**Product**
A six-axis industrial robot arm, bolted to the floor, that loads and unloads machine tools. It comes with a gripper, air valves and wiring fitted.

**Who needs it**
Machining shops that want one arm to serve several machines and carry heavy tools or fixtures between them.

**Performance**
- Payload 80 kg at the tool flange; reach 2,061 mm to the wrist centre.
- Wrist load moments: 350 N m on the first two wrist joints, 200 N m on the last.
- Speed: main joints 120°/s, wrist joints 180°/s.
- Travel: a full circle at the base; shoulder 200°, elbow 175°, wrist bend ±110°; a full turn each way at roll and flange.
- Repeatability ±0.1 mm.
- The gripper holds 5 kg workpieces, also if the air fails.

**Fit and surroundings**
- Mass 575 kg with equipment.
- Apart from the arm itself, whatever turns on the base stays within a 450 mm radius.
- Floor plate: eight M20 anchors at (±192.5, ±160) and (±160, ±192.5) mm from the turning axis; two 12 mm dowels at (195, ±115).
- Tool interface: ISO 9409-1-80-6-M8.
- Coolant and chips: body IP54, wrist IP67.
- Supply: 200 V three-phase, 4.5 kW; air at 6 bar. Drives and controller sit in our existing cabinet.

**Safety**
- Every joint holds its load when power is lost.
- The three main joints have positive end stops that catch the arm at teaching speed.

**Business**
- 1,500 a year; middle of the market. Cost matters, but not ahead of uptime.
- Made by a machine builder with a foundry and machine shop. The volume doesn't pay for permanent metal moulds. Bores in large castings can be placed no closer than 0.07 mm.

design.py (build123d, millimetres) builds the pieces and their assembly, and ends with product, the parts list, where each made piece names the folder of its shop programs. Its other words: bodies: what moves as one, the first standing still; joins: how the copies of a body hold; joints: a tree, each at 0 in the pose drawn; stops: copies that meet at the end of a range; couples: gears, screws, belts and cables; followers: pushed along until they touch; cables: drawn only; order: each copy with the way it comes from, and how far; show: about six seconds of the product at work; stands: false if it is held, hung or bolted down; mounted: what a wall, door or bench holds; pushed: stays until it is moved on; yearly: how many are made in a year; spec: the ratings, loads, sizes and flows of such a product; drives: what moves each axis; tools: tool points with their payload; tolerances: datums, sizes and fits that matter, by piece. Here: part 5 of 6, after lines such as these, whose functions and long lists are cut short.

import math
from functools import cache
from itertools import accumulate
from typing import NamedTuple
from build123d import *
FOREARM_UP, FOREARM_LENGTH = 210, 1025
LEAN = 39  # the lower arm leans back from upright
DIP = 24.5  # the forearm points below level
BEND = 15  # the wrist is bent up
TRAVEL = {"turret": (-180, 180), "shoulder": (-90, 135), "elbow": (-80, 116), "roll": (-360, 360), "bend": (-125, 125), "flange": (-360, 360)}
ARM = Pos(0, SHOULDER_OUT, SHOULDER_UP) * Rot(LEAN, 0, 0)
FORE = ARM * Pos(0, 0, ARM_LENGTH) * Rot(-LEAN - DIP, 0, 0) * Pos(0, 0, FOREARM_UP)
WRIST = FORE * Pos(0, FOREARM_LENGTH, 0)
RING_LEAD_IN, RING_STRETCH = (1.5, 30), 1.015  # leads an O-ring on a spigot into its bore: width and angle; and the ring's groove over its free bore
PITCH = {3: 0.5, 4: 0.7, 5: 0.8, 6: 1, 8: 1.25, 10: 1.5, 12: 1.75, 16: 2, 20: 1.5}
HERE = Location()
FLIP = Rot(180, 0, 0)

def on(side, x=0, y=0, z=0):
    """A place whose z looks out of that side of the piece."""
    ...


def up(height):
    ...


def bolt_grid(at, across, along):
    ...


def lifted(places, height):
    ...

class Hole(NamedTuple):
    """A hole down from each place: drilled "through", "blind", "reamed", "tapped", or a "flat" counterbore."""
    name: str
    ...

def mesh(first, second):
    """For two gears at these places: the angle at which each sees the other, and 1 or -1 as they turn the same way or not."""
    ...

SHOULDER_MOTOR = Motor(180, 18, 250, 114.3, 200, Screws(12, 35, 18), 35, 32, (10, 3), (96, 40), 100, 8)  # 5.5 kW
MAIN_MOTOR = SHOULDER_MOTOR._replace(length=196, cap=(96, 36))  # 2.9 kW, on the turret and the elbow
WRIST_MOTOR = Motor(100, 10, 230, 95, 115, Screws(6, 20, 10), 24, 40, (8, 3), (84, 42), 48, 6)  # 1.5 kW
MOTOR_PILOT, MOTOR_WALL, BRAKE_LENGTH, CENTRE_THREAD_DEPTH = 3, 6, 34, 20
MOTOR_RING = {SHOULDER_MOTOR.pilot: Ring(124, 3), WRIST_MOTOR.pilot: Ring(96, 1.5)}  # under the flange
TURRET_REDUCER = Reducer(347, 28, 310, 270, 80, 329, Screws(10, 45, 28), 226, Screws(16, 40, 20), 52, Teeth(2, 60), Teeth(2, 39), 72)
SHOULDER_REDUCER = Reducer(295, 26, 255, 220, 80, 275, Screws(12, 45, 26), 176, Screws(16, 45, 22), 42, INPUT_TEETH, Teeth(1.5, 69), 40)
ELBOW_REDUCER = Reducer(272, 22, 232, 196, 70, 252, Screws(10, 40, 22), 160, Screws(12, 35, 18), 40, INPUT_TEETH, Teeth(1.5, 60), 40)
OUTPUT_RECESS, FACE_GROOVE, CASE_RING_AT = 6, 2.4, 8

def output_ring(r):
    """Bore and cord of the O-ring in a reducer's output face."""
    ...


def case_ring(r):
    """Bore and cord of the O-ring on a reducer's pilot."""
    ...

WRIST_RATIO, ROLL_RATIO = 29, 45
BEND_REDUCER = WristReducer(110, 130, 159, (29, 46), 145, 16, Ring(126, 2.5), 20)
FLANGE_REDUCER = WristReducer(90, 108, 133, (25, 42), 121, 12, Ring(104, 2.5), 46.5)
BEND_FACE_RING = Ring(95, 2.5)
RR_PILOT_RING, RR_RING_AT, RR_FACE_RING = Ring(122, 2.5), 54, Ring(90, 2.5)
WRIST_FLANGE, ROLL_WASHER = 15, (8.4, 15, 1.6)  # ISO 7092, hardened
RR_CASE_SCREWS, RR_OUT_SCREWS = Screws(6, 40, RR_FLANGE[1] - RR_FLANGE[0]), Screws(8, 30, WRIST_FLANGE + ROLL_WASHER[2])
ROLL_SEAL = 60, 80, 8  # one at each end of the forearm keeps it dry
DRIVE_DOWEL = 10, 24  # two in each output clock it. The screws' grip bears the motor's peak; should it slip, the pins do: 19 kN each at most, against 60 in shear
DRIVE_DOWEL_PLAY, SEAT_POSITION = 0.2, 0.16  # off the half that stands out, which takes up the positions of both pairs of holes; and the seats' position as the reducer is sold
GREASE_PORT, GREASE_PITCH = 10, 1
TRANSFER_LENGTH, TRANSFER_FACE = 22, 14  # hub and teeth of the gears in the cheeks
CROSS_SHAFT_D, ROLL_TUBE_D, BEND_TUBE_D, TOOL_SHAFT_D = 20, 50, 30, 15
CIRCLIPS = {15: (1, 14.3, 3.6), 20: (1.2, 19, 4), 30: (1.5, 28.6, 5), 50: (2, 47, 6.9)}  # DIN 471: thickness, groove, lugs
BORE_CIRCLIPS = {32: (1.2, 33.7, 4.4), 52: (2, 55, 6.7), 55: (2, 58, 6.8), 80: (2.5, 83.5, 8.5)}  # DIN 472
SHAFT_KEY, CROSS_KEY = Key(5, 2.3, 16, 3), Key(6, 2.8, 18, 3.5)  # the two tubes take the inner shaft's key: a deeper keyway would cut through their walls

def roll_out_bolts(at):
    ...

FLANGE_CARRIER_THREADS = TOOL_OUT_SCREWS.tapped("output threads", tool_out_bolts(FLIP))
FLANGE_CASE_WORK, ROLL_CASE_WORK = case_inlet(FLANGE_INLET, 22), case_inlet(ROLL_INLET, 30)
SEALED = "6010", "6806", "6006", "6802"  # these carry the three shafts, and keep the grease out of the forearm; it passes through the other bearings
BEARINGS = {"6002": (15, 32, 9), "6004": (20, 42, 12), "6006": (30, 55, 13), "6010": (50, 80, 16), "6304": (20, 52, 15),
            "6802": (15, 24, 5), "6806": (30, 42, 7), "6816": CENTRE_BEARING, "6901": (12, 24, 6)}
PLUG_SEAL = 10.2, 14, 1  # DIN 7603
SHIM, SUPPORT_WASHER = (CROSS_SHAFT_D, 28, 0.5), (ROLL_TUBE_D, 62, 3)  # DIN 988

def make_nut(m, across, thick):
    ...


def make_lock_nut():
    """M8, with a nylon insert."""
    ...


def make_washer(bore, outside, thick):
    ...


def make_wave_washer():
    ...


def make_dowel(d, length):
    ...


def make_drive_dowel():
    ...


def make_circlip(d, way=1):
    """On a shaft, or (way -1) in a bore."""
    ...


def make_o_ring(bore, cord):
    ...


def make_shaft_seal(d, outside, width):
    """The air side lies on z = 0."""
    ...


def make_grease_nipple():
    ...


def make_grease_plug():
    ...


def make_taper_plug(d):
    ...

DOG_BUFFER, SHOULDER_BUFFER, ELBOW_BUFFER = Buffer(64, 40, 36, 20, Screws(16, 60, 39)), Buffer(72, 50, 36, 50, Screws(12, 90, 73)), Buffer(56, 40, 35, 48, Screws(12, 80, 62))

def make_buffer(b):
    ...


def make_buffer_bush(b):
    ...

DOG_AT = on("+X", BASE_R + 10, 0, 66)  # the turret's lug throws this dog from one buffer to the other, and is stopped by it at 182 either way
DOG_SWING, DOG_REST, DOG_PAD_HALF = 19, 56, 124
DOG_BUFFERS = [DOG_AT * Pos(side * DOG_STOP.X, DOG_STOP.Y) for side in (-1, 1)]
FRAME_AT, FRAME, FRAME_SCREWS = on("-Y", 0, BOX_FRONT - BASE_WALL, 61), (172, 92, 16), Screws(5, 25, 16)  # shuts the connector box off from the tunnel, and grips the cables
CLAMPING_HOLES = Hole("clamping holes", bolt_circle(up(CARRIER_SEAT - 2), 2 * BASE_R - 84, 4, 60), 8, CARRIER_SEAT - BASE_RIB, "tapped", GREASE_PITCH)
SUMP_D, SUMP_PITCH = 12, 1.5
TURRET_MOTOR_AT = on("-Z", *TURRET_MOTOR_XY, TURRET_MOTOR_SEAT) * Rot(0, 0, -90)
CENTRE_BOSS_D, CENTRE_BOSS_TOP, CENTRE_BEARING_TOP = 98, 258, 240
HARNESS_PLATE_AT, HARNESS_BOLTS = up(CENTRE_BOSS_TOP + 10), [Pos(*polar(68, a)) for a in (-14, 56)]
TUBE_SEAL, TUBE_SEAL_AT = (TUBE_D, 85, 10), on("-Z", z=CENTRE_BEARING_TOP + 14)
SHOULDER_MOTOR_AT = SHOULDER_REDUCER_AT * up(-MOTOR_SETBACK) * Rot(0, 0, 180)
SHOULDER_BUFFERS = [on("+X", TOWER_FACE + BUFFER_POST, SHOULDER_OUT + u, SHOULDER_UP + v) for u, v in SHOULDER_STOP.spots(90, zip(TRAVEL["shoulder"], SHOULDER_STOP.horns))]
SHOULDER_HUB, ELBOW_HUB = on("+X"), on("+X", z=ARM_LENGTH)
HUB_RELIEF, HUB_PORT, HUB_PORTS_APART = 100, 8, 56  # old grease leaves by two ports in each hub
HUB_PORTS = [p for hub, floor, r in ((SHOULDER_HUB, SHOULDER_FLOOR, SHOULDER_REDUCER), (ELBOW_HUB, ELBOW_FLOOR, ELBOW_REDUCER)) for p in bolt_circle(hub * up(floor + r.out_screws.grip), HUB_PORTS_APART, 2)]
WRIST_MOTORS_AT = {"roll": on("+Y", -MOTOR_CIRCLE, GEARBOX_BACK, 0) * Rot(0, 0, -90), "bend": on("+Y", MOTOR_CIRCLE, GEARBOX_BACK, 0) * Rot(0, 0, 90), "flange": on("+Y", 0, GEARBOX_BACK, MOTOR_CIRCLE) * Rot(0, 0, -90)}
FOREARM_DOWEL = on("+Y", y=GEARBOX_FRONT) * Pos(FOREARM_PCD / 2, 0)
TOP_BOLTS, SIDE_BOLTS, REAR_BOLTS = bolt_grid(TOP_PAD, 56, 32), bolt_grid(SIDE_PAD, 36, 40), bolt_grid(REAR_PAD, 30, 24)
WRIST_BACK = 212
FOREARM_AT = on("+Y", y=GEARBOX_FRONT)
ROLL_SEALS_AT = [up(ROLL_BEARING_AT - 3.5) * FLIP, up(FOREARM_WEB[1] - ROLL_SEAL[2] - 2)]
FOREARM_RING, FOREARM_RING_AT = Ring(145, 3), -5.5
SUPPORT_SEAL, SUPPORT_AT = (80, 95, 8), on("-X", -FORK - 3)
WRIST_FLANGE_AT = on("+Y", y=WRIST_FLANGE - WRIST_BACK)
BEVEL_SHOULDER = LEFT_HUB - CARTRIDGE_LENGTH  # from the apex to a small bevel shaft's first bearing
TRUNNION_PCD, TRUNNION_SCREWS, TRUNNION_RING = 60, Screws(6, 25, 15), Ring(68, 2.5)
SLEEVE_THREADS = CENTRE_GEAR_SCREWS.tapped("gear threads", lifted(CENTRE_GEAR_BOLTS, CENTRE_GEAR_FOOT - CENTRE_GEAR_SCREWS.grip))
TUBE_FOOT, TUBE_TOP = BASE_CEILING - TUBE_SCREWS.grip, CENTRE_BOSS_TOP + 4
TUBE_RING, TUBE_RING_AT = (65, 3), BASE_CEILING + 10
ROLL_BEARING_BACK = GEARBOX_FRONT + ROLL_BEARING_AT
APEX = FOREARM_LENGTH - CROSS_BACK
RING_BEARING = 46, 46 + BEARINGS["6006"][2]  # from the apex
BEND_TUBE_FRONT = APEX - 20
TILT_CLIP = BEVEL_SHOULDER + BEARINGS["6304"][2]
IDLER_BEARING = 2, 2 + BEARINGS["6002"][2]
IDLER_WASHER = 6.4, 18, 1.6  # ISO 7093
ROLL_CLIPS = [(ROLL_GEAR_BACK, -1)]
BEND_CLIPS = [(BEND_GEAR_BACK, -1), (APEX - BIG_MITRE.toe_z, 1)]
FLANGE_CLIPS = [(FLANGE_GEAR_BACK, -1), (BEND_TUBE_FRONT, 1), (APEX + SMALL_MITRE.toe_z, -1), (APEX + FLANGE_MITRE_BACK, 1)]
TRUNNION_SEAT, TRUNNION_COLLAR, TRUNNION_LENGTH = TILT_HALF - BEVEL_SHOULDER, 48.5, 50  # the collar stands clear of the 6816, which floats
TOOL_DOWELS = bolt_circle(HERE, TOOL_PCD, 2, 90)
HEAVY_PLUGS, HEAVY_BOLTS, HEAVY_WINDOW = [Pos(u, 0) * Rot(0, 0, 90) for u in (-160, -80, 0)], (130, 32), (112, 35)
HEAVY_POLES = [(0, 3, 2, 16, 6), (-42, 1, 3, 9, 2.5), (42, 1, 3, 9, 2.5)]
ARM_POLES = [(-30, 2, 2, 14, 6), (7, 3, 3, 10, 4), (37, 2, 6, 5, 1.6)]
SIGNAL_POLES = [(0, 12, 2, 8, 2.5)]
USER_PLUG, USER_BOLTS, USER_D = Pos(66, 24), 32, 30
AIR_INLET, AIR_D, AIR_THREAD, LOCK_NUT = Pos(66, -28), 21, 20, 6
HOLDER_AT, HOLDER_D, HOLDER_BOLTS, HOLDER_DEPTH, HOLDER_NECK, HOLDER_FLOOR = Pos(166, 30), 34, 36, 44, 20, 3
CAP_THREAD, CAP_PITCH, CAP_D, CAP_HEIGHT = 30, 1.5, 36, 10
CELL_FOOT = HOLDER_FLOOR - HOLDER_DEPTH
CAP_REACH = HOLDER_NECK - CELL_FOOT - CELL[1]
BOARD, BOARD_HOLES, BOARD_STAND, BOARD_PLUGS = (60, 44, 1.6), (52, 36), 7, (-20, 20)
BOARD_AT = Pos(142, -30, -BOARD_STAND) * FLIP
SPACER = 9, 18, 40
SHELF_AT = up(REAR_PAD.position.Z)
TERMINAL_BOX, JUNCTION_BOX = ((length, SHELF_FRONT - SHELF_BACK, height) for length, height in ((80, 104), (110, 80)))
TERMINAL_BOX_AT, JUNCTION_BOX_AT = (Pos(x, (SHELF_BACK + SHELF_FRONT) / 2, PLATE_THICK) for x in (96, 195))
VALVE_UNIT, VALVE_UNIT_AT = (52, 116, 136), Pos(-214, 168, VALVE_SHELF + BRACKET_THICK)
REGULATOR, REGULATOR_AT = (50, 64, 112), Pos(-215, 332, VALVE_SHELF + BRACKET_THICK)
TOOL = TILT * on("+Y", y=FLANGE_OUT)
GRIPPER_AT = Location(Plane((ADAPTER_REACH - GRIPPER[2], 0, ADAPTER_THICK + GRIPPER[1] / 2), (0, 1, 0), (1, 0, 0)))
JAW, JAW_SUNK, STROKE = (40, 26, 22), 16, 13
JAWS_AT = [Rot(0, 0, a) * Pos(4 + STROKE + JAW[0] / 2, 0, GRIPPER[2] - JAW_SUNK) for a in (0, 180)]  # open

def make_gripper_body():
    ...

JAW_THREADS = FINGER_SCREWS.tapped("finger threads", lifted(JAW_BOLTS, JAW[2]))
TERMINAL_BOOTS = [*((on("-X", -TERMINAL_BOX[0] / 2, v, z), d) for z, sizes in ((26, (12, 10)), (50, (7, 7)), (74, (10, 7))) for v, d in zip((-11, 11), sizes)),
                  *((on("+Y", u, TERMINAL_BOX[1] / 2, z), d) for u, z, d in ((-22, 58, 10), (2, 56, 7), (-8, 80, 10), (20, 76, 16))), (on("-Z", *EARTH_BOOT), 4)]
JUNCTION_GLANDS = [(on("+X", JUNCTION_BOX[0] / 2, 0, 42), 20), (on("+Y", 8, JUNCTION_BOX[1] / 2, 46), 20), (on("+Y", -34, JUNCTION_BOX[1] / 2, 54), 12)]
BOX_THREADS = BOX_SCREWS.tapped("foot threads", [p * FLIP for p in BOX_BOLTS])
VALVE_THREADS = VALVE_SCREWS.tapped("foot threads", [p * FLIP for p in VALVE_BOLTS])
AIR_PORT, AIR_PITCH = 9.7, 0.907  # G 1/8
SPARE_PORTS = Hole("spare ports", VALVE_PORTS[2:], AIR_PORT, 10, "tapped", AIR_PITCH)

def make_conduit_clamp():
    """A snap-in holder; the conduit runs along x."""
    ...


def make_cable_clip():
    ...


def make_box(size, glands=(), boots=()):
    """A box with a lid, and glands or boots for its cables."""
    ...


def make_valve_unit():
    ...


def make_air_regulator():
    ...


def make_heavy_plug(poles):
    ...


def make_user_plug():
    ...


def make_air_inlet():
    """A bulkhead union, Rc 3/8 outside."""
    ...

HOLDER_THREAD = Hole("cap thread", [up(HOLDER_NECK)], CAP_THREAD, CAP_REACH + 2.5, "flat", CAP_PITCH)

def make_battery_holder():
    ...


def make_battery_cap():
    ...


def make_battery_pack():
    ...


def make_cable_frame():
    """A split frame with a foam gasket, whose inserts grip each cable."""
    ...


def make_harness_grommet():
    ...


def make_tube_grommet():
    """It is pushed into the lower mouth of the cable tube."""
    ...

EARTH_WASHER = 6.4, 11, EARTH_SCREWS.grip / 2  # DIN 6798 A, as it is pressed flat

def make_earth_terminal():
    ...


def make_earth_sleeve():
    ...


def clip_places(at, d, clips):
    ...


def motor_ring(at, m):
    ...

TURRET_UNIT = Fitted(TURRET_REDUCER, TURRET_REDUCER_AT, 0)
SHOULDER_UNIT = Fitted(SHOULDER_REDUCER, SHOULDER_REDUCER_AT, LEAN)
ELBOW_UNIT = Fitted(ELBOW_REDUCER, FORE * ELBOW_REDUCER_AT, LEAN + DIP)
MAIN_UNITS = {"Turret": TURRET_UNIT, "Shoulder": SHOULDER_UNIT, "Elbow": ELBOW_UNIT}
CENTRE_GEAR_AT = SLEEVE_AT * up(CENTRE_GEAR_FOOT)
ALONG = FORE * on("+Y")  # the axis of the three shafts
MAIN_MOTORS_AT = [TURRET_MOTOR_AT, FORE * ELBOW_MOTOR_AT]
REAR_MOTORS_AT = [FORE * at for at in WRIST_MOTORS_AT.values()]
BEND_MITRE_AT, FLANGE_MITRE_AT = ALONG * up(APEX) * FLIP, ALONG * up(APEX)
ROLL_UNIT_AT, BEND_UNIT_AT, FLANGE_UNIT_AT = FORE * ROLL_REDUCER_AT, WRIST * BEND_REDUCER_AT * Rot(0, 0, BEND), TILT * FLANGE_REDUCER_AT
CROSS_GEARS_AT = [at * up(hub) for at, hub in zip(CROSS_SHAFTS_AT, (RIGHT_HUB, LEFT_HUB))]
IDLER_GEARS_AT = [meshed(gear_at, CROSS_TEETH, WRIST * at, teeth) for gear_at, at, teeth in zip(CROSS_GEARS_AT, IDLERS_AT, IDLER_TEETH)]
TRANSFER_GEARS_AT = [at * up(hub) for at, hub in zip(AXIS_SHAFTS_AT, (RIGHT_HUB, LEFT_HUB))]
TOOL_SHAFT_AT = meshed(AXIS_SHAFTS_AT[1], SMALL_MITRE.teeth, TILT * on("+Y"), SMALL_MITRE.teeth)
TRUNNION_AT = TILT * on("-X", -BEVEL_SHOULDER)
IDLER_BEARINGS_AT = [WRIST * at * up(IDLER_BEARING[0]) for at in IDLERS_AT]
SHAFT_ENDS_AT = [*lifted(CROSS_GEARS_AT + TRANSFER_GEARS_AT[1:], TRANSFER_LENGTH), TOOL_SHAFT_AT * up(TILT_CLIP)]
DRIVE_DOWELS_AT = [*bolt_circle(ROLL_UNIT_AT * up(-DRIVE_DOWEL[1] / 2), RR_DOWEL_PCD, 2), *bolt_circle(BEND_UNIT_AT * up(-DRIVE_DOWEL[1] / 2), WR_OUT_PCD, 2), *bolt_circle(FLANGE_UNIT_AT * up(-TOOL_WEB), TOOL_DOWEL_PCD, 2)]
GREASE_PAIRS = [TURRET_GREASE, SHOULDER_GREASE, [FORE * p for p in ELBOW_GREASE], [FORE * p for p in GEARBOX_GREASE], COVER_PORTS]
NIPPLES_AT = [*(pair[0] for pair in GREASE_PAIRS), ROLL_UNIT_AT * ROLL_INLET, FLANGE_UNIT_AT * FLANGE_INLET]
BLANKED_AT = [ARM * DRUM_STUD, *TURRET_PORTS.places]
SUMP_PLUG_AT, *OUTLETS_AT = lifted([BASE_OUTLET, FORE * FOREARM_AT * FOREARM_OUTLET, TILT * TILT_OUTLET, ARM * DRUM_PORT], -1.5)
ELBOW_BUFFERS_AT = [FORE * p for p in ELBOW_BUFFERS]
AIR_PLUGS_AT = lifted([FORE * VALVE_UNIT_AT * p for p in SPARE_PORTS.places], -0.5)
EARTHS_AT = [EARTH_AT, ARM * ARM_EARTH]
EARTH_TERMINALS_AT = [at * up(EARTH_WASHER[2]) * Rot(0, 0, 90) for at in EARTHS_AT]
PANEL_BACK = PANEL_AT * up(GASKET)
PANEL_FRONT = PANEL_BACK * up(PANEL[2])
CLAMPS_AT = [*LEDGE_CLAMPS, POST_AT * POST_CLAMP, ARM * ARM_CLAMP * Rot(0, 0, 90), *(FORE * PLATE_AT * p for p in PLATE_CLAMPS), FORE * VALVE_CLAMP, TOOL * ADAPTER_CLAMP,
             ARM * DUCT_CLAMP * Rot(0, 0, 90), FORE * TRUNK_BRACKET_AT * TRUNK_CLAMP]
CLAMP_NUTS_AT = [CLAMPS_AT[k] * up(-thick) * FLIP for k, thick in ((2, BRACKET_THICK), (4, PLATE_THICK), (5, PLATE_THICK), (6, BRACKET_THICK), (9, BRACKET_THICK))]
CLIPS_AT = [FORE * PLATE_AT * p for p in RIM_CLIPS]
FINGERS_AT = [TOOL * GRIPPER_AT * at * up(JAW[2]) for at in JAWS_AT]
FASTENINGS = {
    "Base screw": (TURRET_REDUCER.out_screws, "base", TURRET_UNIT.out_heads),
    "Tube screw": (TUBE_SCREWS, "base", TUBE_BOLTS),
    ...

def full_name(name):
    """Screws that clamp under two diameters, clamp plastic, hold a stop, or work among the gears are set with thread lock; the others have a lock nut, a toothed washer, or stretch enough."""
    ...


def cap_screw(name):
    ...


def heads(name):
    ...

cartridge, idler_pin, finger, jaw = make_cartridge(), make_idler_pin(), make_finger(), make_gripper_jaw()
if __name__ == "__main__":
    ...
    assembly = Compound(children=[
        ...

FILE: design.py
        *[place * make_circlip(ROLL_TUBE_D) for place in clip_places(ALONG, ROLL_TUBE_D, ROLL_CLIPS)],  # Circlip 50
        *[place * make_circlip(BEND_TUBE_D) for place in clip_places(ALONG, BEND_TUBE_D, BEND_CLIPS)],  # Circlip 30
        *[place * make_circlip(TOOL_SHAFT_D) for place in clip_places(ALONG, TOOL_SHAFT_D, FLANGE_CLIPS)],  # Circlip 15
        *[place * make_circlip(CROSS_SHAFT_D) for place in (*lifted(SHAFT_ENDS_AT, SHIM[2]), TRANSFER_GEARS_AT[0] * up(TRANSFER_LENGTH))],  # Circlip 20
        ALONG * up(ROLL_BEARING_BACK) * FLIP * make_circlip(80, -1),  # Bore circlip 80-1
        BEND_MITRE_AT * up(RING_BEARING[0]) * FLIP * make_circlip(55, -1),  # Bore circlip 55-1
        TOOL_SHAFT_AT * up(TILT_CLIP) * make_circlip(52, -1),  # Bore circlip 52-1
        *[place * make_circlip(32, -1) for place in lifted(IDLER_GEARS_AT, IDLER_BEARING[1])],  # Bore circlip 32
        *[place * make_washer(*IDLER_WASHER) for place in lifted(IDLER_BEARINGS_AT, BEARINGS["6002"][2])],  # Idler washer
        FORE * FOREARM_DOWEL * up(-12) * make_dowel(8, 20),  # Forearm dowel-1
        TOOL * TOOL_DOWELS[1] * up(-12) * make_dowel(8, 20),  # Tool dowel-1
        *[place * make_drive_dowel() for place in DRIVE_DOWELS_AT],  # Drive dowel
        *[place * make_washer(*ROLL_WASHER) for place in roll_out_bolts(WRIST * WRIST_FLANGE_AT)],  # Roll washer
        up(CENTRE_BEARING_TOP) * make_wave_washer(),  # Wave washer-1

        TUBE_SEAL_AT * make_shaft_seal(*TUBE_SEAL),  # Tube seal-1
        WRIST * SUPPORT_AT * make_shaft_seal(*SUPPORT_SEAL),  # Trunnion seal-1
        *[FORE * FOREARM_AT * place * make_shaft_seal(*ROLL_SEAL) for place in ROLL_SEALS_AT],  # Roll seal
        up(TUBE_RING_AT) * make_o_ring(*TUBE_RING),  # Tube O-ring-1
        *[motor_ring(place, MAIN_MOTOR) * make_o_ring(*MOTOR_RING[MAIN_MOTOR.pilot]) for place in (*MAIN_MOTORS_AT, SHOULDER_MOTOR_AT)],  # Main motor O-ring
        *[motor_ring(place, WRIST_MOTOR) * make_o_ring(*MOTOR_RING[WRIST_MOTOR.pilot]) for place in REAR_MOTORS_AT],  # Wrist motor O-ring
        TURRET_UNIT.case * up(-CASE_RING_AT) * make_o_ring(*case_ring(TURRET_REDUCER)),  # Turret case O-ring-1
        SHOULDER_UNIT.case * up(-CASE_RING_AT) * make_o_ring(*case_ring(SHOULDER_REDUCER)),  # Shoulder case O-ring-1
        ELBOW_UNIT.case * up(-CASE_RING_AT) * make_o_ring(*case_ring(ELBOW_REDUCER)),  # Elbow case O-ring-1
        TURRET_UNIT.case * up(TURRET_REDUCER.out_face - FACE_GROOVE / 2) * make_o_ring(*output_ring(TURRET_REDUCER)),  # Turret output O-ring-1
        SHOULDER_UNIT.case * up(SHOULDER_REDUCER.out_face - FACE_GROOVE / 2) * make_o_ring(*output_ring(SHOULDER_REDUCER)),  # Shoulder output O-ring-1
        ELBOW_UNIT.case * up(ELBOW_REDUCER.out_face - FACE_GROOVE / 2) * make_o_ring(*output_ring(ELBOW_REDUCER)),  # Elbow output O-ring-1
        FORE * FOREARM_AT * up(FOREARM_RING_AT) * make_o_ring(*FOREARM_RING),  # Forearm O-ring-1

        ROLL_UNIT_AT * up(RR_RING_AT) * make_o_ring(*RR_PILOT_RING),  # Roll case O-ring-1
        RR_FACE_RING.in_face(ROLL_UNIT_AT * FLIP) * make_o_ring(*RR_FACE_RING),  # Roll output O-ring-1
        BEND_UNIT_AT * up(BEND_REDUCER.ring_at) * make_o_ring(*BEND_REDUCER.ring),  # Bend case O-ring-1
        FLANGE_UNIT_AT * up(FLANGE_REDUCER.ring_at) * make_o_ring(*FLANGE_REDUCER.ring),  # Wrist case O-ring-1
        BEND_FACE_RING.in_face(BEND_UNIT_AT * FLIP) * make_o_ring(*BEND_FACE_RING),  # Bend output O-ring-1
        TRUNNION_RING.in_face(TRUNNION_AT * up(TRUNNION_SEAT)) * make_o_ring(*TRUNNION_RING),  # Trunnion O-ring-1
        *[place * make_grease_nipple() for place in NIPPLES_AT],  # Grease nipple
        *[place * make_grease_plug() for place in (*(pair[1] * up(PLUG_SEAL[2]) for pair in GREASE_PAIRS), *BLANKED_AT)],  # Grease plug
        *[pair[1] * make_washer(*PLUG_SEAL) for pair in GREASE_PAIRS],  # Plug seal
        *[ARM * place * make_taper_plug(HUB_PORT) for place in lifted(HUB_PORTS, -1)],  # Hub plug
        *[place * make_taper_plug(GREASE_PORT) for place in OUTLETS_AT],  # Outlet plug
        SUMP_PLUG_AT * make_taper_plug(SUMP_D),  # Sump plug-1
        *[place * make_taper_plug(CLAMPING_HOLES.d) for place in lifted(CLAMPING_HOLES.places, -1)],  # Base plug
        *[place * make_taper_plug(AIR_PORT) for place in AIR_PLUGS_AT],  # Air plug
        *[place * make_buffer(DOG_BUFFER) for place in DOG_BUFFERS],  # Buffer
        *[place * make_buffer_bush(DOG_BUFFER) for place in DOG_BUFFERS],  # Buffer bush
        *[place * make_buffer(SHOULDER_BUFFER) for place in SHOULDER_BUFFERS],  # Shoulder buffer
        *[place * make_buffer_bush(SHOULDER_BUFFER) for place in SHOULDER_BUFFERS],  # Shoulder buffer bush
        *[place * make_buffer(ELBOW_BUFFER) for place in ELBOW_BUFFERS_AT],  # Elbow buffer
        *[place * make_buffer_bush(ELBOW_BUFFER) for place in ELBOW_BUFFERS_AT],  # Elbow buffer bush

        PANEL_FRONT * HEAVY_PLUGS[0] * make_heavy_plug(HEAVY_POLES),  # Heavy plug-1
        PANEL_FRONT * HEAVY_PLUGS[1] * make_heavy_plug(ARM_POLES),  # Arm plug-1
        PANEL_FRONT * HEAVY_PLUGS[2] * make_heavy_plug(SIGNAL_POLES),  # Signal plug-1
        PANEL_FRONT * USER_PLUG * make_user_plug(),  # User plug-1
        PANEL_FRONT * AIR_INLET * make_air_inlet(),  # Air inlet-1
        PANEL_BACK * AIR_INLET * FLIP * make_nut(AIR_THREAD, 26, LOCK_NUT),  # Air inlet nut-1
        PANEL_FRONT * HOLDER_AT * make_battery_holder(),  # Battery holder-1
        PANEL_FRONT * HOLDER_AT * up(CELL_FOOT) * make_battery_pack(),  # Battery pack-1
        PANEL_FRONT * HOLDER_AT * up(HOLDER_NECK) * make_battery_cap(),  # Battery cap-1
        FRAME_AT * make_cable_frame(),  # Cable frame-1
        up(TUBE_FOOT) * make_tube_grommet(),  # Tube grommet-1
        HARNESS_PLATE_AT * make_harness_grommet(),  # Harness grommet-1
        *[place * make_washer(*EARTH_WASHER) for place in EARTHS_AT],  # Earth washer
        *[place * make_earth_terminal() for place in EARTH_TERMINALS_AT],  # Earth terminal
        *[place * make_earth_sleeve() for place in EARTH_TERMINALS_AT],  # Earth sleeve
        *[place * make_washer(3.2, 6, BOARD_STAND) for place in bolt_grid(PANEL_BACK * BOARD_AT * up(-BOARD_STAND), *BOARD_HOLES)],  # Board spacer
        *[FORE * place * make_washer(*SPACER) for place in TOP_BOLTS],  # Plate spacer
        *[place * make_conduit_clamp() for place in CLAMPS_AT],  # Conduit clamp
        *[place * make_lock_nut() for place in CLAMP_NUTS_AT],  # Clamp nut
        *[place * make_cable_clip() for place in CLIPS_AT],  # Cable clip
        FORE * SHELF_AT * TERMINAL_BOX_AT * make_box(TERMINAL_BOX, boots=TERMINAL_BOOTS),  # Terminal box-1
        FORE * SHELF_AT * JUNCTION_BOX_AT * make_box(JUNCTION_BOX, JUNCTION_GLANDS),  # Junction box-1
        FORE * VALVE_UNIT_AT * make_valve_unit(),  # Valve unit-1
        FORE * REGULATOR_AT * make_air_regulator(),  # Air regulator-1
        TOOL * GRIPPER_AT * make_gripper_body(),  # Gripper body-1
        *[TOOL * GRIPPER_AT * place * jaw for place in JAWS_AT],  # Gripper jaw

        *[place * cap_screw("Base screw") for place in heads("Base screw")],  # Base screw, thread lock
        *[place * cap_screw("Tube screw") for place in heads("Tube screw")],  # Tube screw, thread lock
        *[place * cap_screw("Dog screw") for place in heads("Dog screw")],  # Dog screw, thread lock
        *[place * cap_screw("Dog buffer screw") for place in heads("Dog buffer screw")],  # Dog buffer screw, thread lock
        *[place * cap_screw("Bottom screw") for place in heads("Bottom screw")],  # Bottom screw, thread lock
        *[place * cap_screw("Frame screw") for place in heads("Frame screw")],  # Frame screw, thread lock
        *[place * cap_screw("Earth screw") for place in heads("Earth screw")],  # Earth screw
        *[place * cap_screw("Panel screw") for place in heads("Panel screw")],  # Panel screw, thread lock
        *[place * cap_screw("Plug screw") for place in heads("Plug screw")],  # Plug screw, thread lock
        *[place * cap_screw("Battery screw") for place in heads("Battery screw")],  # Battery screw, thread lock
        *[place * cap_screw("Board screw") for place in heads("Board screw")],  # Board screw
        *[place * cap_screw("Centre gear screw") for place in heads("Centre gear screw")],  # Centre gear screw, thread lock
        *[place * cap_screw("Turret case screw") for place in heads("Turret case screw")],  # Turret case screw
        *[place * cap_screw("Turret motor screw") for place in heads("Turret motor screw")],  # Turret motor screw, thread lock
        *[place * cap_screw("Turret pinion screw") for place in heads("Turret pinion screw")],  # Turret pinion screw, thread lock
        *[place * cap_screw("Shoulder case screw") for place in heads("Shoulder case screw")],  # Shoulder case screw
        *[place * cap_screw("Shoulder motor screw") for place in heads("Shoulder motor screw")],  # Shoulder motor screw, thread lock
        *[place * cap_screw("Shoulder gear screw") for place in heads("Shoulder gear screw")],  # Shoulder gear screw, thread lock
        *[place * cap_screw("Shoulder buffer screw") for place in heads("Shoulder buffer screw")],  # Shoulder buffer screw, thread lock
        *[place * cap_screw("Harness plate screw") for place in heads("Harness plate screw")],  # Harness plate screw, thread lock
        *[place * cap_screw("Post screw") for place in heads("Post screw")],  # Post screw, thread lock
        *[place * cap_screw("Ledge clamp screw") for place in heads("Ledge clamp screw")],  # Ledge clamp screw, thread lock
        *[place * cap_screw("Post clamp screw") for place in heads("Post clamp screw")],  # Post clamp screw
        *[place * cap_screw("Shoulder screw") for place in heads("Shoulder screw")],  # Shoulder screw, thread lock
        *[place * cap_screw("Elbow screw") for place in heads("Elbow screw")],  # Elbow screw, thread lock
        *[place * cap_screw("Arm cover screw") for place in heads("Arm cover screw")],  # Arm cover screw, thread lock
        *[place * cap_screw("Duct screw") for place in heads("Duct screw")],  # Duct screw, thread lock
        *[place * cap_screw("Arm clamp screw") for place in heads("Arm clamp screw")],  # Arm clamp screw, thread lock
        *[place * cap_screw("Arm earth screw") for place in heads("Arm earth screw")],  # Arm earth screw
        *[place * cap_screw("Elbow case screw") for place in heads("Elbow case screw")],  # Elbow case screw
        *[place * cap_screw("Elbow motor screw") for place in heads("Elbow motor screw")],  # Elbow motor screw, thread lock
        *[place * cap_screw("Elbow gear screw") for place in heads("Elbow gear screw")],  # Elbow gear screw, thread lock
        *[place * cap_screw("Elbow buffer screw") for place in heads("Elbow buffer screw")],  # Elbow buffer screw, thread lock
        *[place * cap_screw("Wrist motor screw") for place in heads("Wrist motor screw")],  # Wrist motor screw, thread lock
        *[place * cap_screw("Roll pinion screw") for place in heads("Roll pinion screw")],  # Roll pinion screw, thread lock
        *[place * cap_screw("Bend pinion screw") for place in heads("Bend pinion screw")],  # Bend pinion screw, thread lock
        *[place * cap_screw("Flange pinion screw") for place in heads("Flange pinion screw")],  # Flange pinion screw, thread lock
        *[place * cap_screw("Forearm screw") for place in heads("Forearm screw")],  # Forearm screw, thread lock
        *[place * cap_screw("Roll case screw") for place in heads("Roll case screw")],  # Roll case screw
        *[place * cap_screw("Plate screw") for place in heads("Plate screw")],  # Plate screw
        *[place * cap_screw("Pillar screw") for place in heads("Pillar screw")],  # Pillar screw, thread lock
        *[place * cap_screw("Plate clamp screw") for place in heads("Plate clamp screw")],  # Plate clamp screw
        *[place * cap_screw("Clip screw") for place in heads("Clip screw")],  # Clip screw, thread lock
        *[place * cap_screw("Shelf screw") for place in heads("Shelf screw")],  # Shelf screw, thread lock
        *[place * cap_screw("Box screw") for place in heads("Box screw")],  # Box screw, thread lock
        *[place * cap_screw("Trunk bracket screw") for place in heads("Trunk bracket screw")],  # Trunk bracket screw, thread lock
        *[place * cap_screw("Trunk clamp screw") for place in heads("Trunk clamp screw")],  # Trunk clamp screw
        *[place * cap_screw("Bracket screw") for place in heads("Bracket screw")],  # Bracket screw, thread lock
        *[place * cap_screw("Valve screw") for place in heads("Valve screw")],  # Valve screw, thread lock
        *[place * cap_screw("Valve clamp screw") for place in heads("Valve clamp screw")],  # Valve clamp screw
        *[place * cap_screw("Roll screw") for place in heads("Roll screw")],  # Roll screw, thread lock
        *[place * cap_screw("Cartridge screw") for place in heads("Cartridge screw")],  # Cartridge screw, thread lock
        *[place * cap_screw("Idler screw") for place in heads("Idler screw")],  # Idler screw, thread lock
        *[place * cap_screw("Bend case screw") for place in heads("Bend case screw")],  # Bend case screw, thread lock
        *[place * cap_screw("Right cover screw") for place in heads("Right cover screw")],  # Right cover screw, thread lock
        *[place * cap_screw("Left cover screw") for place in heads("Left cover screw")],  # Left cover screw, thread lock
        *[place * cap_screw("Bend screw") for place in heads("Bend screw")],  # Bend screw, thread lock
        *[place * cap_screw("Trunnion screw") for place in heads("Trunnion screw")],  # Trunnion screw, thread lock
        *[place * cap_screw("Flange case screw") for place in heads("Flange case screw")],  # Flange case screw
        *[place * cap_screw("Flange screw") for place in heads("Flange screw")],  # Flange screw, thread lock
        *[place * cap_screw("Adapter screw") for place in heads("Adapter screw")],  # Adapter screw, thread lock
        *[place * cap_screw("Tool clamp screw") for place in heads("Tool clamp screw")],  # Tool clamp screw, thread lock
        *[place * cap_screw("Gripper screw") for place in heads("Gripper screw")],  # Gripper screw
        *[place * cap_screw("Upper finger screw") for place in heads("Upper finger screw")],  # Upper finger screw, thread lock
        *[place * cap_screw("Lower finger screw") for place in heads("Lower finger screw")],  # Lower finger screw, thread lock
    ])


# ================================================================ the product
def each(name, *numbers):
    """Copies of a piece: those numbered, all of a set of screws, or else the first."""
    return [f"{full_name(name)}-{k}" for k in numbers or range(1, 1 + (len(heads(name)) if name in FASTENINGS else 1))]


def first(*names):
    return [copy for name in names for copy in each(name)]


def point(place, z=0):
    return [round(v, 3) for v in (place * up(z)).position]


def way(place, sign=1):
    return [round(sign * v, 6) + 0 for v in (place * up(1)).position - place.position]


def made(names, material, finish):
    return {name: {"folder": name.lower().replace(" ", "_"), "material": material, "finish": finish} for name in names.split(", ")}


def bought(name, grams, finish="steel", material="steel", *threads):
    listed = [{"male": False, "d": hole.d, "pitch": hole.pitch or PITCH[hole.d], "from": point(p), "to": point(p, -hole.depth)} for hole in threads for p in hole.places]
    return {"bought": name, "grams": grams, "finish": finish, "material": material, **({"threads": listed} if listed else {})}


def motor_pieces(name, title, m, grams):
    centre = Hole("centre thread", [up(m.shaft_length)], m.centre_thread, CENTRE_THREAD_DEPTH)
    return {f"{name} motor housing": bought(title, grams[0], BLACK, "aluminium"), f"{name} stator": bought(title, grams[1], "copper"), f"{name} rotor": bought(title, grams[2], "steel", "steel", centre),
            f"{name} brake": bought(title, grams[3]), f"{name} encoder": bought(title, grams[4], "black plastic", "plastic")}


def reducer_pieces(name, title, grams):
    r = MAIN_UNITS[name].size
    parts = dict(zip(("case", "carrier", "crank", "disc", "inner ring", "outer ring"), (bought(title, g) for g in grams)))
    parts["carrier"] = bought(title, grams[1], "steel", "steel", r.out_screws.tapped("", r.out_bolts(up(r.out_face))))
    return {**{f"{name} reducer {part}": piece for part, piece in parts.items()}, f"{name} case O-ring": stretched_ring(*case_ring(r)), f"{name} output O-ring": o_ring(*output_ring(r))}


def o_ring(bore, cord):
    return {"bought": f"ORING {bore}x{cord}", "material": "rubber NBR", "finish": "black rubber"}


def stretched_ring(groove, cord):
    """An O-ring round a spigot is bought smaller than its groove, so that it lies tight in it on the way in."""
    return o_ring(round(groove / RING_STRETCH), cord)


def circlip(d, table=CIRCLIPS):
    thick, groove, _ = table[d]
    return {"bought": f"{'shaft circlip DIN 471' if table is CIRCLIPS else 'bore circlip DIN 472'} {d} x {thick}, groove {groove} x {thick + 0.1:.1f}", "material": "spring steel", "finish": "blackened steel", "flexible": True}


def grease_fitting(name, grams, length, d=GREASE_PORT, pitch=GREASE_PITCH):
    return {**bought(name, grams, "zinc steel"), "threads": [{"male": True, "d": d, "pitch": pitch, "from": [0, 0, 0], "to": [0, 0, -length]}]}


BLUE, BLACK = "#2850c8 paint", "#202022 paint"
TURRET_TYPE, SHOULDER_TYPE, ELBOW_TYPE = (f"{kind}two-stage cycloidal reducer with angular-contact main bearings and seal, ratio {r.ratio:.4g}, {torque}" for kind, r, torque in (
    ("hollow ", TURRET_REDUCER, "1960 N m at 15 rpm"), ("", SHOULDER_REDUCER, "3700 N m at 15 rpm, 5100 N m at 5 rpm"), ("", ELBOW_REDUCER, "2100 N m at 15 rpm")))
BUFFER_TYPE, SHOULDER_BUFFER_TYPE, ELBOW_BUFFER_TYPE = (f"urethane buffer {b.d} x {b.length}, bonded on a hardened steel bush {b.bush} x {b.sunk + b.length} for M{b.screws.m}" for b in (DOG_BUFFER, SHOULDER_BUFFER, ELBOW_BUFFER))
HOLDER_TYPE = "panel battery holder for one C cell, fused, with spring contacts, flange gasket and sealed screw cap, IP67"
ROLL_TYPE, BEND_TYPE, FLANGE_TYPE = (f"{kind} cycloidal reducer with output bearing and seal, ratio {ratio}, {torque} N m"
                                     for kind, ratio, torque in (("hollow", ROLL_RATIO, 420), ("shaft-input", WRIST_RATIO, 412), ("bore-input", WRIST_RATIO, 245)))
TERMINAL_TYPE = "crimp ring terminal M6, yellow, 4-6 mm2"
GRIPPER_TYPE = "pneumatic gripper cylinder with parallel jaws, stroke 13 a jaw, 1080 N at 6 bar, a pilot check fitting on each port"
BEARING_GRAMS = {"6002": 30, "6004": 68, "6006": 116, "6010": 260, "6304": 144, "6802": 7, "6806": 26, "6816": 150, "6901": 11}
PIECES = {
    **made("Base", "cast iron", BLUE),
    **made("Turret, Lower arm", "ductile iron", BLUE),
    **made("Elbow housing, Forearm, Wrist body, Tilting housing", "aluminium A356", BLUE),
    **made("Right cover, Left cover", "aluminium 6061-T6", BLUE),
    **made("Centre gear, Turret pinion, Input gear, Roll pinion, Bend pinion, Flange pinion, Roll gear, Bend gear, Flange gear, Bend mitre, Flange mitre, "
           "Big mitre shaft, Small mitre shaft, Cross gear, Idler gear, Transfer gear, Bend idler, Bend wheel", "case-hardening steel 16MnCr5", "steel"),
    **made("Roll tube, Bend tube, Flange shaft, Tool flange", "alloy steel 42CrMo4", "steel"),
    **made("Cable tube, Bearing ring, Cartridge, Trunnion, Idler pin, Dog bush", "steel C45", "steel"),
    **made("Stop dog", "structural steel S355", BLUE),
    **made("Connector panel", "mild steel S235", BLUE),
    **made("Arm cover, Cable duct, Bottom cover", "steel DC01", BLUE),
    **made("Harness post, Valve bracket, Harness plate, Trunk bracket, Box shelf", "mild steel S235", BLACK),
    **made("Equipment plate, Pillar, Gripper adapter, Finger", "aluminium 6061-T6", BLACK),
    **made("Panel gasket, Right gasket, Left gasket, Bottom gasket", "rubber NBR", "black rubber"),
    **made("Battery board", "FR4", "green plastic"),
    **motor_pieces("Main", "AC servo motor 200 V 2.9 kW, 18.6 N m, 54 N m peak, with 24 V brake of 43 N m and absolute encoder", MAIN_MOTOR, (6500, 3600, 5200, 2600, 200)),
    **motor_pieces("Shoulder", "AC servo motor 200 V 5.5 kW, 35 N m, 102 N m peak, with 24 V brake of 72 N m and absolute encoder", SHOULDER_MOTOR, (8500, 6600, 8600, 3400, 200)),
    **motor_pieces("Wrist", "AC servo motor 200 V 1.5 kW, 4.9 N m, 14.7 N m peak, with 24 V brake of 8 N m and absolute encoder", WRIST_MOTOR, (1900, 2100, 1600, 700, 200)),
    **reducer_pieces("Turret", TURRET_TYPE, (10000, 22000, 1200, 6600, 700, 1400)),
    "Turret reducer sleeve": bought(TURRET_TYPE, 2100, "steel", "steel", SLEEVE_THREADS),
    **reducer_pieces("Shoulder", SHOULDER_TYPE, (8200, 16000, 1500, 3600, 550, 1100)),
    **reducer_pieces("Elbow", ELBOW_TYPE, (6400, 12000, 1300, 2100, 500, 1000)),
    "Roll reducer case": bought(ROLL_TYPE, 2900, BLUE, "steel", ROLL_CASE_WORK[-1]),
    "Roll reducer carrier": bought(ROLL_TYPE, 2800, BLUE, "steel", RR_OUT_SCREWS.tapped("", roll_out_bolts(FLIP))),
    "Roll reducer input": bought(ROLL_TYPE, 980),
    "Bend reducer case": bought(BEND_TYPE, 2300, BLUE),
    "Bend reducer carrier": bought(BEND_TYPE, 3500),
    "Bend reducer input": bought(BEND_TYPE, 420),
    "Flange reducer case": bought(FLANGE_TYPE, 1700, BLUE, "steel", FLANGE_CASE_WORK[-1]),
    "Flange reducer input": bought(FLANGE_TYPE, 420),
    "Flange reducer carrier": bought(FLANGE_TYPE, 2100, "steel", "steel", FLANGE_CARRIER_THREADS),
    **{f"{size} {ring} ring": bought(f"BEARING {size}" + "-2RS" * (size in SEALED), round(grams * share)) for size, grams in BEARING_GRAMS.items() for ring, share in (("inner", 0.3), ("outer", 0.7))},
    **{name: bought(f"round-ended parallel key {size.width} x {size.width} x {size.length} to DIN 6885, chamfered", grams) for name, size, grams in (("Key", SHAFT_KEY, 3), ("Cross key", CROSS_KEY, 5))},
    "Shim": bought("shim ring 20 x 28 x 0.5, steel, DIN 988", 1),
    "Support washer": bought("support washer 50 x 62 x 3, hardened, DIN 988 S", 25),
    **{f"Circlip {d}": circlip(d) for d in CIRCLIPS},
    **{f"Bore circlip {d}": circlip(d, BORE_CIRCLIPS) for d in BORE_CIRCLIPS},
    "Idler washer": bought("large washer ISO 7093, 6.4 x 18 x 1.6", 3, "zinc steel"),
    "Forearm dowel": {"bought": "ISO2338 8x20"},
    "Tool dowel": {"bought": "ISO2338 8x20"},
    "Drive dowel": bought(f"locating pin, hardened steel, shank 10 m6 x 12, head {DRIVE_DOWEL[0] - DRIVE_DOWEL_PLAY:g} x 12", 15),
    "Roll washer": bought("small washer ISO 7092, 8.4 x 15 x 1.6, 300 HV", 1.5),
    "Wave washer": {**bought("wave spring washer 90 x 99 x 1 for a 100 bearing seat, free height 4.3, 300 N at 2", 10, "blackened steel", "spring steel"), "flexible": True},
    "Roll seal": bought("rotary shaft seal 60 x 80 x 8, type A, nbr", 24, "black rubber", "rubber NBR"),
    "Tube seal": bought("rotary shaft seal 65 x 85 x 10, type A, nbr", 30, "black rubber", "rubber NBR"),
    "Trunnion seal": bought("rotary shaft seal 80 x 95 x 8, type A, nbr", 22, "black rubber", "rubber NBR"),
    "Tube O-ring": stretched_ring(*TUBE_RING),
    "Main motor O-ring": o_ring(*MOTOR_RING[MAIN_MOTOR.pilot]),
    "Wrist motor O-ring": o_ring(*MOTOR_RING[WRIST_MOTOR.pilot]),
    **{f"{name} O-ring": stretched_ring(*ring) for name, ring in (("Forearm", FOREARM_RING), ("Roll case", RR_PILOT_RING), ("Wrist case", FLANGE_REDUCER.ring), ("Bend case", BEND_REDUCER.ring))},
    **{f"{name} O-ring": o_ring(*ring) for name, ring in (("Roll output", RR_FACE_RING), ("Bend output", BEND_FACE_RING), ("Trunnion", TRUNNION_RING))},
    "Plug seal": bought("flat sealing ring DIN 7603 10 x 14 x 1, copper, for M10", 0.6, "copper", "copper"),
    "Grease nipple": grease_fitting("conical grease nipple with M10x1 thread, zinc-plated", 7, 5.5),
    "Grease plug": grease_fitting("screw plug DIN908 M10x1, steel, hexagon socket 5", 8, 8),
    **{name: grease_fitting("taper screw plug DIN906 M8x1, steel, hexagon socket 4", 2, 8, HUB_PORT) for name in ("Hub plug", "Base plug")},
    "Outlet plug": grease_fitting("taper screw plug DIN906 M10x1, steel, hexagon socket 5", 4, 8),
    "Sump plug": grease_fitting("headless screw plug M12x1.5 x 8, steel, hexagon socket 6, with sealant on its thread", 6, 8, SUMP_D, SUMP_PITCH),
    "Air plug": grease_fitting("taper screw plug R1/8, brass, hexagon socket 5, with sealant on its thread", 4, 8, AIR_PORT, AIR_PITCH) | {"finish": "brass", "material": "brass"},
    "Buffer": bought(BUFFER_TYPE, 84, "black plastic", "polyurethane"),
    "Buffer bush": bought(BUFFER_TYPE, 405, "zinc steel"),
    "Shoulder buffer": bought(SHOULDER_BUFFER_TYPE, 90, "black plastic", "polyurethane"),
    "Shoulder buffer bush": bought(SHOULDER_BUFFER_TYPE, 1210, "zinc steel"),
    "Elbow buffer": bought(ELBOW_BUFFER_TYPE, 50, "black plastic", "polyurethane"),
    "Elbow buffer bush": bought(ELBOW_BUFFER_TYPE, 700, "zinc steel"),
    "Heavy plug": bought("heavy-duty bulkhead connector, size 24 B, 690 V, 6 poles of 100 A, 6 of 16 A and earth, keyed", 480, "grey paint", "aluminium"),
    "Arm plug": bought("heavy-duty modular bulkhead connector, size 24 B, 500 V, 4 poles of 70 A, 9 of 40 A, 12 of 10 A and earth, keyed", 420, "grey paint", "aluminium"),
    "Signal plug": bought("heavy-duty bulkhead connector, size 24 B, 500 V, 24 poles of 16 A and earth, keyed", 330, "grey paint", "aluminium"),
    "User plug": bought("round flange connector, 24 poles, keyed", 60, "zinc steel", "aluminium"),
    "Air inlet": {**bought("bulkhead union with M20x1.5 panel thread, for 10 mm hose", 100, "brass", "brass"), "threads": [{"male": True, "d": AIR_THREAD, "pitch": PITCH[AIR_THREAD], "from": [0, 0, 0], "to": [0, 0, -14]}]},
    "Air inlet nut": bought("lock nut M20 x 1.5, brass", 14, "brass", "brass", Hole("thread", [up(LOCK_NUT)], AIR_THREAD, LOCK_NUT)),
    "Battery pack": bought("encoder backup battery, one C cell ER26500, 3.6 V 8.4 Ah, primary lithium", 53),
    "Battery holder": bought(HOLDER_TYPE, 32, "black plastic", "plastic", HOLDER_THREAD),
    "Battery cap": {**bought(HOLDER_TYPE, 14, "black plastic", "plastic"), "threads": [{"male": True, "d": CAP_THREAD, "pitch": CAP_PITCH, "from": [0, 0, 0], "to": [0, 0, -CAP_REACH]}]},
    "Cable frame": bought("split cable entry frame 172 x 92 with foam gasket and eight gripping inserts, IP54", 240, "black plastic", "plastic"),
    "Tube grommet": bought("push-in edge guard for a 56 mm bore", 12, "black rubber", "rubber NBR"),
    "Harness grommet": bought("split multi-cable grommet for a 58 x 58 window, eight holes", 35, "black rubber", "rubber NBR"),
    "Earth washer": bought("serrated lock washer DIN 6798 A 6.4", 0.4, "zinc steel"),
    "Earth terminal": bought(TERMINAL_TYPE, 1.9, "tin", "copper, tinned"),
    "Earth sleeve": bought(TERMINAL_TYPE, 0.2, "yellow plastic", "pvc"),
    "Board spacer": bought("spacer sleeve 3.2 x 6 x 7, brass", 1, "brass", "brass"),
    "Plate spacer": bought("spacer sleeve 9 x 18 x 40, aluminium", 21, BLACK, "aluminium"),
    "Conduit clamp": bought("snap-in holder for 40 mm conduit, polyamide", 28, "black plastic", "plastic"),
    "Clamp nut": {"bought": "ISO7040 M8", "finish": "zinc steel"},
    "Cable clip": bought("screw-on cable clip, polyamide", 2, "#a03028 plastic", "plastic"),
    "Terminal box": bought("potted harness splice box 80 x 46 x 104 with crimp splices, 3 of 4 mm2, 9 of 1.5 mm2, 32 small ones and earth, 500 V; eleven moulded strain-relief boots; IP67", 700, BLACK, "aluminium", BOX_THREADS),
    "Junction box": bought("junction box 110 x 46 x 80 with 24 micro terminals of 3.5 on 84 of rail; glands: two M20, one M12; IP65", 450, "#c8c8c4 paint", "aluminium", BOX_THREADS),
    "Valve unit": bought("manifold with four 5/2 solenoid valves, 24 V 4 W", 1300, "#c4bca4 paint", "aluminium", VALVE_THREADS, SPARE_PORTS),
    "Air regulator": bought("air regulator G 1/4 with gauge and pressure switch, 10 bar", 450, "#8c887c paint", "aluminium", VALVE_THREADS),
    "Gripper body": bought(GRIPPER_TYPE, 1150, BLACK, "aluminium"),
    "Gripper jaw": bought(GRIPPER_TYPE, 170, "steel", "steel", JAW_THREADS),
    **{full_name(name): {"bought": f"ISO4762 M{size.m}x{size.length}", "finish": "blackened steel"} for name, (size, _, _) in FASTENINGS.items()},
}


def motor_fixed(name, k):
    return [f"{name} {part}-{k}" for part in ("motor housing", "stator", "brake", "encoder")]


def reducer_fixed(name, part, ring):
    return [f"{name} reducer {part}-1", *each(f"{name} reducer {ring} ring", 1, 2)]


def greasing(*numbers):
    return [copy for name in ("Grease nipple", "Grease plug", "Plug seal") for copy in each(name, *numbers)]


def buffers(*numbers, name="Buffer"):
    return each(name, *numbers) + each(f"{name} bush", *numbers)


BODIES = {
    "base": [],
    "dog": first("Stop dog"),
    "turret": [*first("Turret", "Tube seal", "Wave washer", "Harness post", "Harness plate", "Harness grommet", "Turret case O-ring", "Shoulder case O-ring"), *reducer_fixed("Turret", "case", "outer"), *reducer_fixed("Shoulder", "case", "outer"),
               *motor_fixed("Main", 1), *motor_fixed("Shoulder", 1), "6816 outer ring-2", *each("Main motor O-ring", 1, 3), *greasing(1, 2),
               *buffers(1, 2, name="Shoulder buffer"), *each("Conduit clamp", 1, 2, 3), "Clamp nut-1", *each("Grease plug", 7, 8)],
    "centre gear": [*first("Centre gear", "Turret reducer sleeve"), *each("6816 inner ring", 1, 2)],
    "turret rotor": first("Main rotor", "Turret pinion"),
    "lower arm": [*first("Lower arm", "Arm cover", "Cable duct", "Shoulder output O-ring", "Elbow output O-ring"), *reducer_fixed("Shoulder", "carrier", "inner"), *reducer_fixed("Elbow", "carrier", "inner"),
                  *each("Conduit clamp", 4, 9), "Grease plug-6", "Outlet plug-3", *each("Hub plug", 1, 2, 3, 4), "Earth washer-2", "Earth terminal-2", "Earth sleeve-2"],
    "shoulder rotor": first("Shoulder rotor", "Input gear"),
    "upper arm": [*first("Elbow housing", "Forearm", "Forearm dowel", "Roll reducer case", "6010 outer ring", "Bore circlip 80", "Elbow case O-ring", "Forearm O-ring", "Roll case O-ring", "Equipment plate", "Box shelf", "Pillar",
                         "Valve bracket", "Trunk bracket", "Terminal box", "Junction box", "Valve unit", "Air regulator"), *reducer_fixed("Elbow", "case", "outer"), *motor_fixed("Main", 2), *(copy for k in (1, 2, 3) for copy in motor_fixed("Wrist", k)),
                  "Main motor O-ring-2", *each("Wrist motor O-ring", 1, 2, 3), *greasing(3, 4), *buffers(1, 2, name="Elbow buffer"), *each("Conduit clamp", 5, 6, 7, 10),
                  *each("Cable clip", 1, 2, 3, 4), *each("Plate spacer", 1, 2, 3, 4), *each("Clamp nut", 2, 3, 4, 5), *each("Roll seal", 1, 2), "Grease nipple-6", "Outlet plug-1", *each("Air plug", *range(1, 7))],
    "elbow rotor": ["Main rotor-2", "Input gear-2"],
    "roll rotor": ["Wrist rotor-1", "Roll pinion-1"],
    "bend rotor": ["Wrist rotor-2", "Bend pinion-1"],
    "flange rotor": ["Wrist rotor-3", "Flange pinion-1"],
    "roll tube": [*first("Roll tube", "Roll gear", "Roll reducer input", "6010 inner ring", "6806 outer ring", "Support washer", "Circlip 50"), *each("Key", 1, 2)],
    "wrist": [*first("Wrist body", "Roll reducer carrier", "Bearing ring", "6006 outer ring", "Bore circlip 55", "Bend reducer case", "Trunnion seal", "Right gasket", "Left gasket", "Right cover", "Left cover",
                     "Roll output O-ring", "Bend case O-ring", "6901 outer ring"), *each("Drive dowel", 1, 2), *each("Roll washer", *range(1, 9)),
              *(copy for name in ("Cartridge", "Idler pin", "Idler washer", "6002 inner ring") for copy in each(name, 1, 2)), *each("6004 outer ring", 1, 2, 3, 4), "6816 outer ring-3", *greasing(5)],
    "bend tube": [*first("Bend tube", "Bend gear", "Bend mitre", "6806 inner ring", "6006 inner ring"), *each("6802 outer ring", 1, 2), *each("Circlip 30", 1, 2), *each("Key", 3, 4)],
    "flange shaft": [*first("Flange shaft", "Flange gear", "Flange mitre", "6901 inner ring"), *each("6802 inner ring", 1, 2), *each("Circlip 15", 1, 2, 3, 4), *each("Key", 5, 6)],
    "right cross shaft": ["Big mitre shaft-1", "Cross gear-1", "Cross key-1", "Shim-1", "Shim-5", "Circlip 20-1", *each("6004 inner ring", 1, 2)],
    "left cross shaft": ["Small mitre shaft-1", "Cross gear-2", "Cross key-2", "Shim-2", "Shim-6", "Circlip 20-2", *each("6004 inner ring", 3, 4)],
    "right idler": ["Bend idler-1", "6002 outer ring-1", "Bore circlip 32-1"],
    "left idler": ["Idler gear-1", "6002 outer ring-2", "Bore circlip 32-2"],
    "bend input": ["Bend reducer input-1", "Bend wheel-1", "Cross key-3", "Circlip 20-5"],
    "tilt": [*first("Tilting housing", "Bend reducer carrier", "Trunnion", "Flange reducer case", "6304 outer ring", "Bore circlip 52", "Bend output O-ring", "Trunnion O-ring"),
             *each("6004 outer ring", 5, 6), "6816 inner ring-3", "Wrist case O-ring-1", *each("Drive dowel", 3, 4), "Grease nipple-7", "Outlet plug-2"],
    "trunnion shaft": ["Small mitre shaft-2", "Transfer gear-1", "Cross key-4", "Shim-3", "Shim-7", "Circlip 20-3", *each("6004 inner ring", 5, 6)],
    "flange input": ["Small mitre shaft-3", "Flange reducer input-1", "Cross key-5", "Shim-4", "Shim-8", "Circlip 20-4", "6304 inner ring-1"],
    "tool": first("Tool flange", "Flange reducer carrier", "Tool dowel", "Gripper adapter", "Gripper body") + ["Conduit clamp-8", *each("Drive dowel", 5, 6)],
    "upper jaw": ["Gripper jaw-1", "Finger-1"],
    "lower jaw": ["Gripper jaw-2", "Finger-2"],
    **{f"{name.lower()} {part} {k}": each(f"{name} reducer {part}", k) for name in MAIN_UNITS for part, count in (("crank", 3), ("disc", 2)) for k in range(1, count + 1)},
}
for name, (_, body, _) in FASTENINGS.items():
    BODIES[body] += each(name)


def hinge(name, carried_by, place, moves=None, **more):
    return {"name": name, "type": "hinge", "on": carried_by, "moves": moves or name, "at": point(place), "axis": way(place), **more}


def axis(name, carried_by, moves, place, drawn=0):
    return hinge(name, carried_by, place, moves, range=[end - drawn for end in TRAVEL[name]])

def geared(follows, follower, follower_teeth, follower_at, drive, driver, driver_teeth, driver_at):
    sign = mesh(follower_at, driver_at)[2]
    return {"follows": follows, "drive": drive, "ratio": sign * driver_teeth.count / follower_teeth.count, "between": [follower, driver]}


def in_unit(follows, follower, drive, driver, ratio):
    return {"follows": follows, "drive": drive, "ratio": ratio, "between": [follower, driver], "unit": True}


JOINTS = [
    axis("turret", "base", "turret", HERE),
    axis("shoulder", "turret", "lower arm", ARM * on("-X"), -LEAN),
    axis("elbow", "lower arm", "upper arm", ARM * ELBOW_HUB, -LEAN - DIP),
    axis("roll", "upper arm", "wrist", ALONG * up(FOREARM_LENGTH - WRIST_BACK)),
    axis("bend", "wrist", "tilt", WRIST * on("+X"), BEND),
    axis("flange", "tilt", "tool", TOOL),
    hinge("dog", "base", DOG_AT, range=[0, 2 * DOG_SWING]),
    *({"name": name, "type": "slide", "on": "tool", "moves": name, "at": point(at), "axis": way(at * on("-X")), "range": [0, STROKE]} for name, at in zip(("upper jaw", "lower jaw"), FINGERS_AT)),
    hinge("centre gear", "turret", CENTRE_GEAR_AT),
    hinge("turret rotor", "turret", TURRET_MOTOR_AT),
    # These two rotors run in their motors' own bearings; they are counted from the carrier, against which their gears mesh
    hinge("shoulder rotor", "lower arm", SHOULDER_MOTOR_AT),
    hinge("elbow rotor", "lower arm", MAIN_MOTORS_AT[1]),
    *(hinge(f"{name} rotor", "upper arm", at) for name, at in zip(WRIST_MOTORS_AT, REAR_MOTORS_AT)),
    hinge("roll tube", "upper arm", ALONG * up(ROLL_BEARING_BACK)),
    hinge("bend tube", "wrist", ALONG * up(APEX - RING_BEARING[0])),
    hinge("flange shaft", "wrist", ALONG * up(BEND_TUBE_FRONT)),
    *(hinge(f"{side} cross shaft", "wrist", at) for side, at in zip(("right", "left"), CROSS_GEARS_AT)),
    *(hinge(f"{side} idler", "wrist", at) for side, at in zip(("right", "left"), IDLER_BEARINGS_AT)),
    hinge("bend input", "wrist", TRANSFER_GEARS_AT[0]),
    hinge("trunnion shaft", "tilt", TRANSFER_GEARS_AT[1]),
    hinge("flange input", "tilt", TOOL_SHAFT_AT * up(BEVEL_SHOULDER)),
]
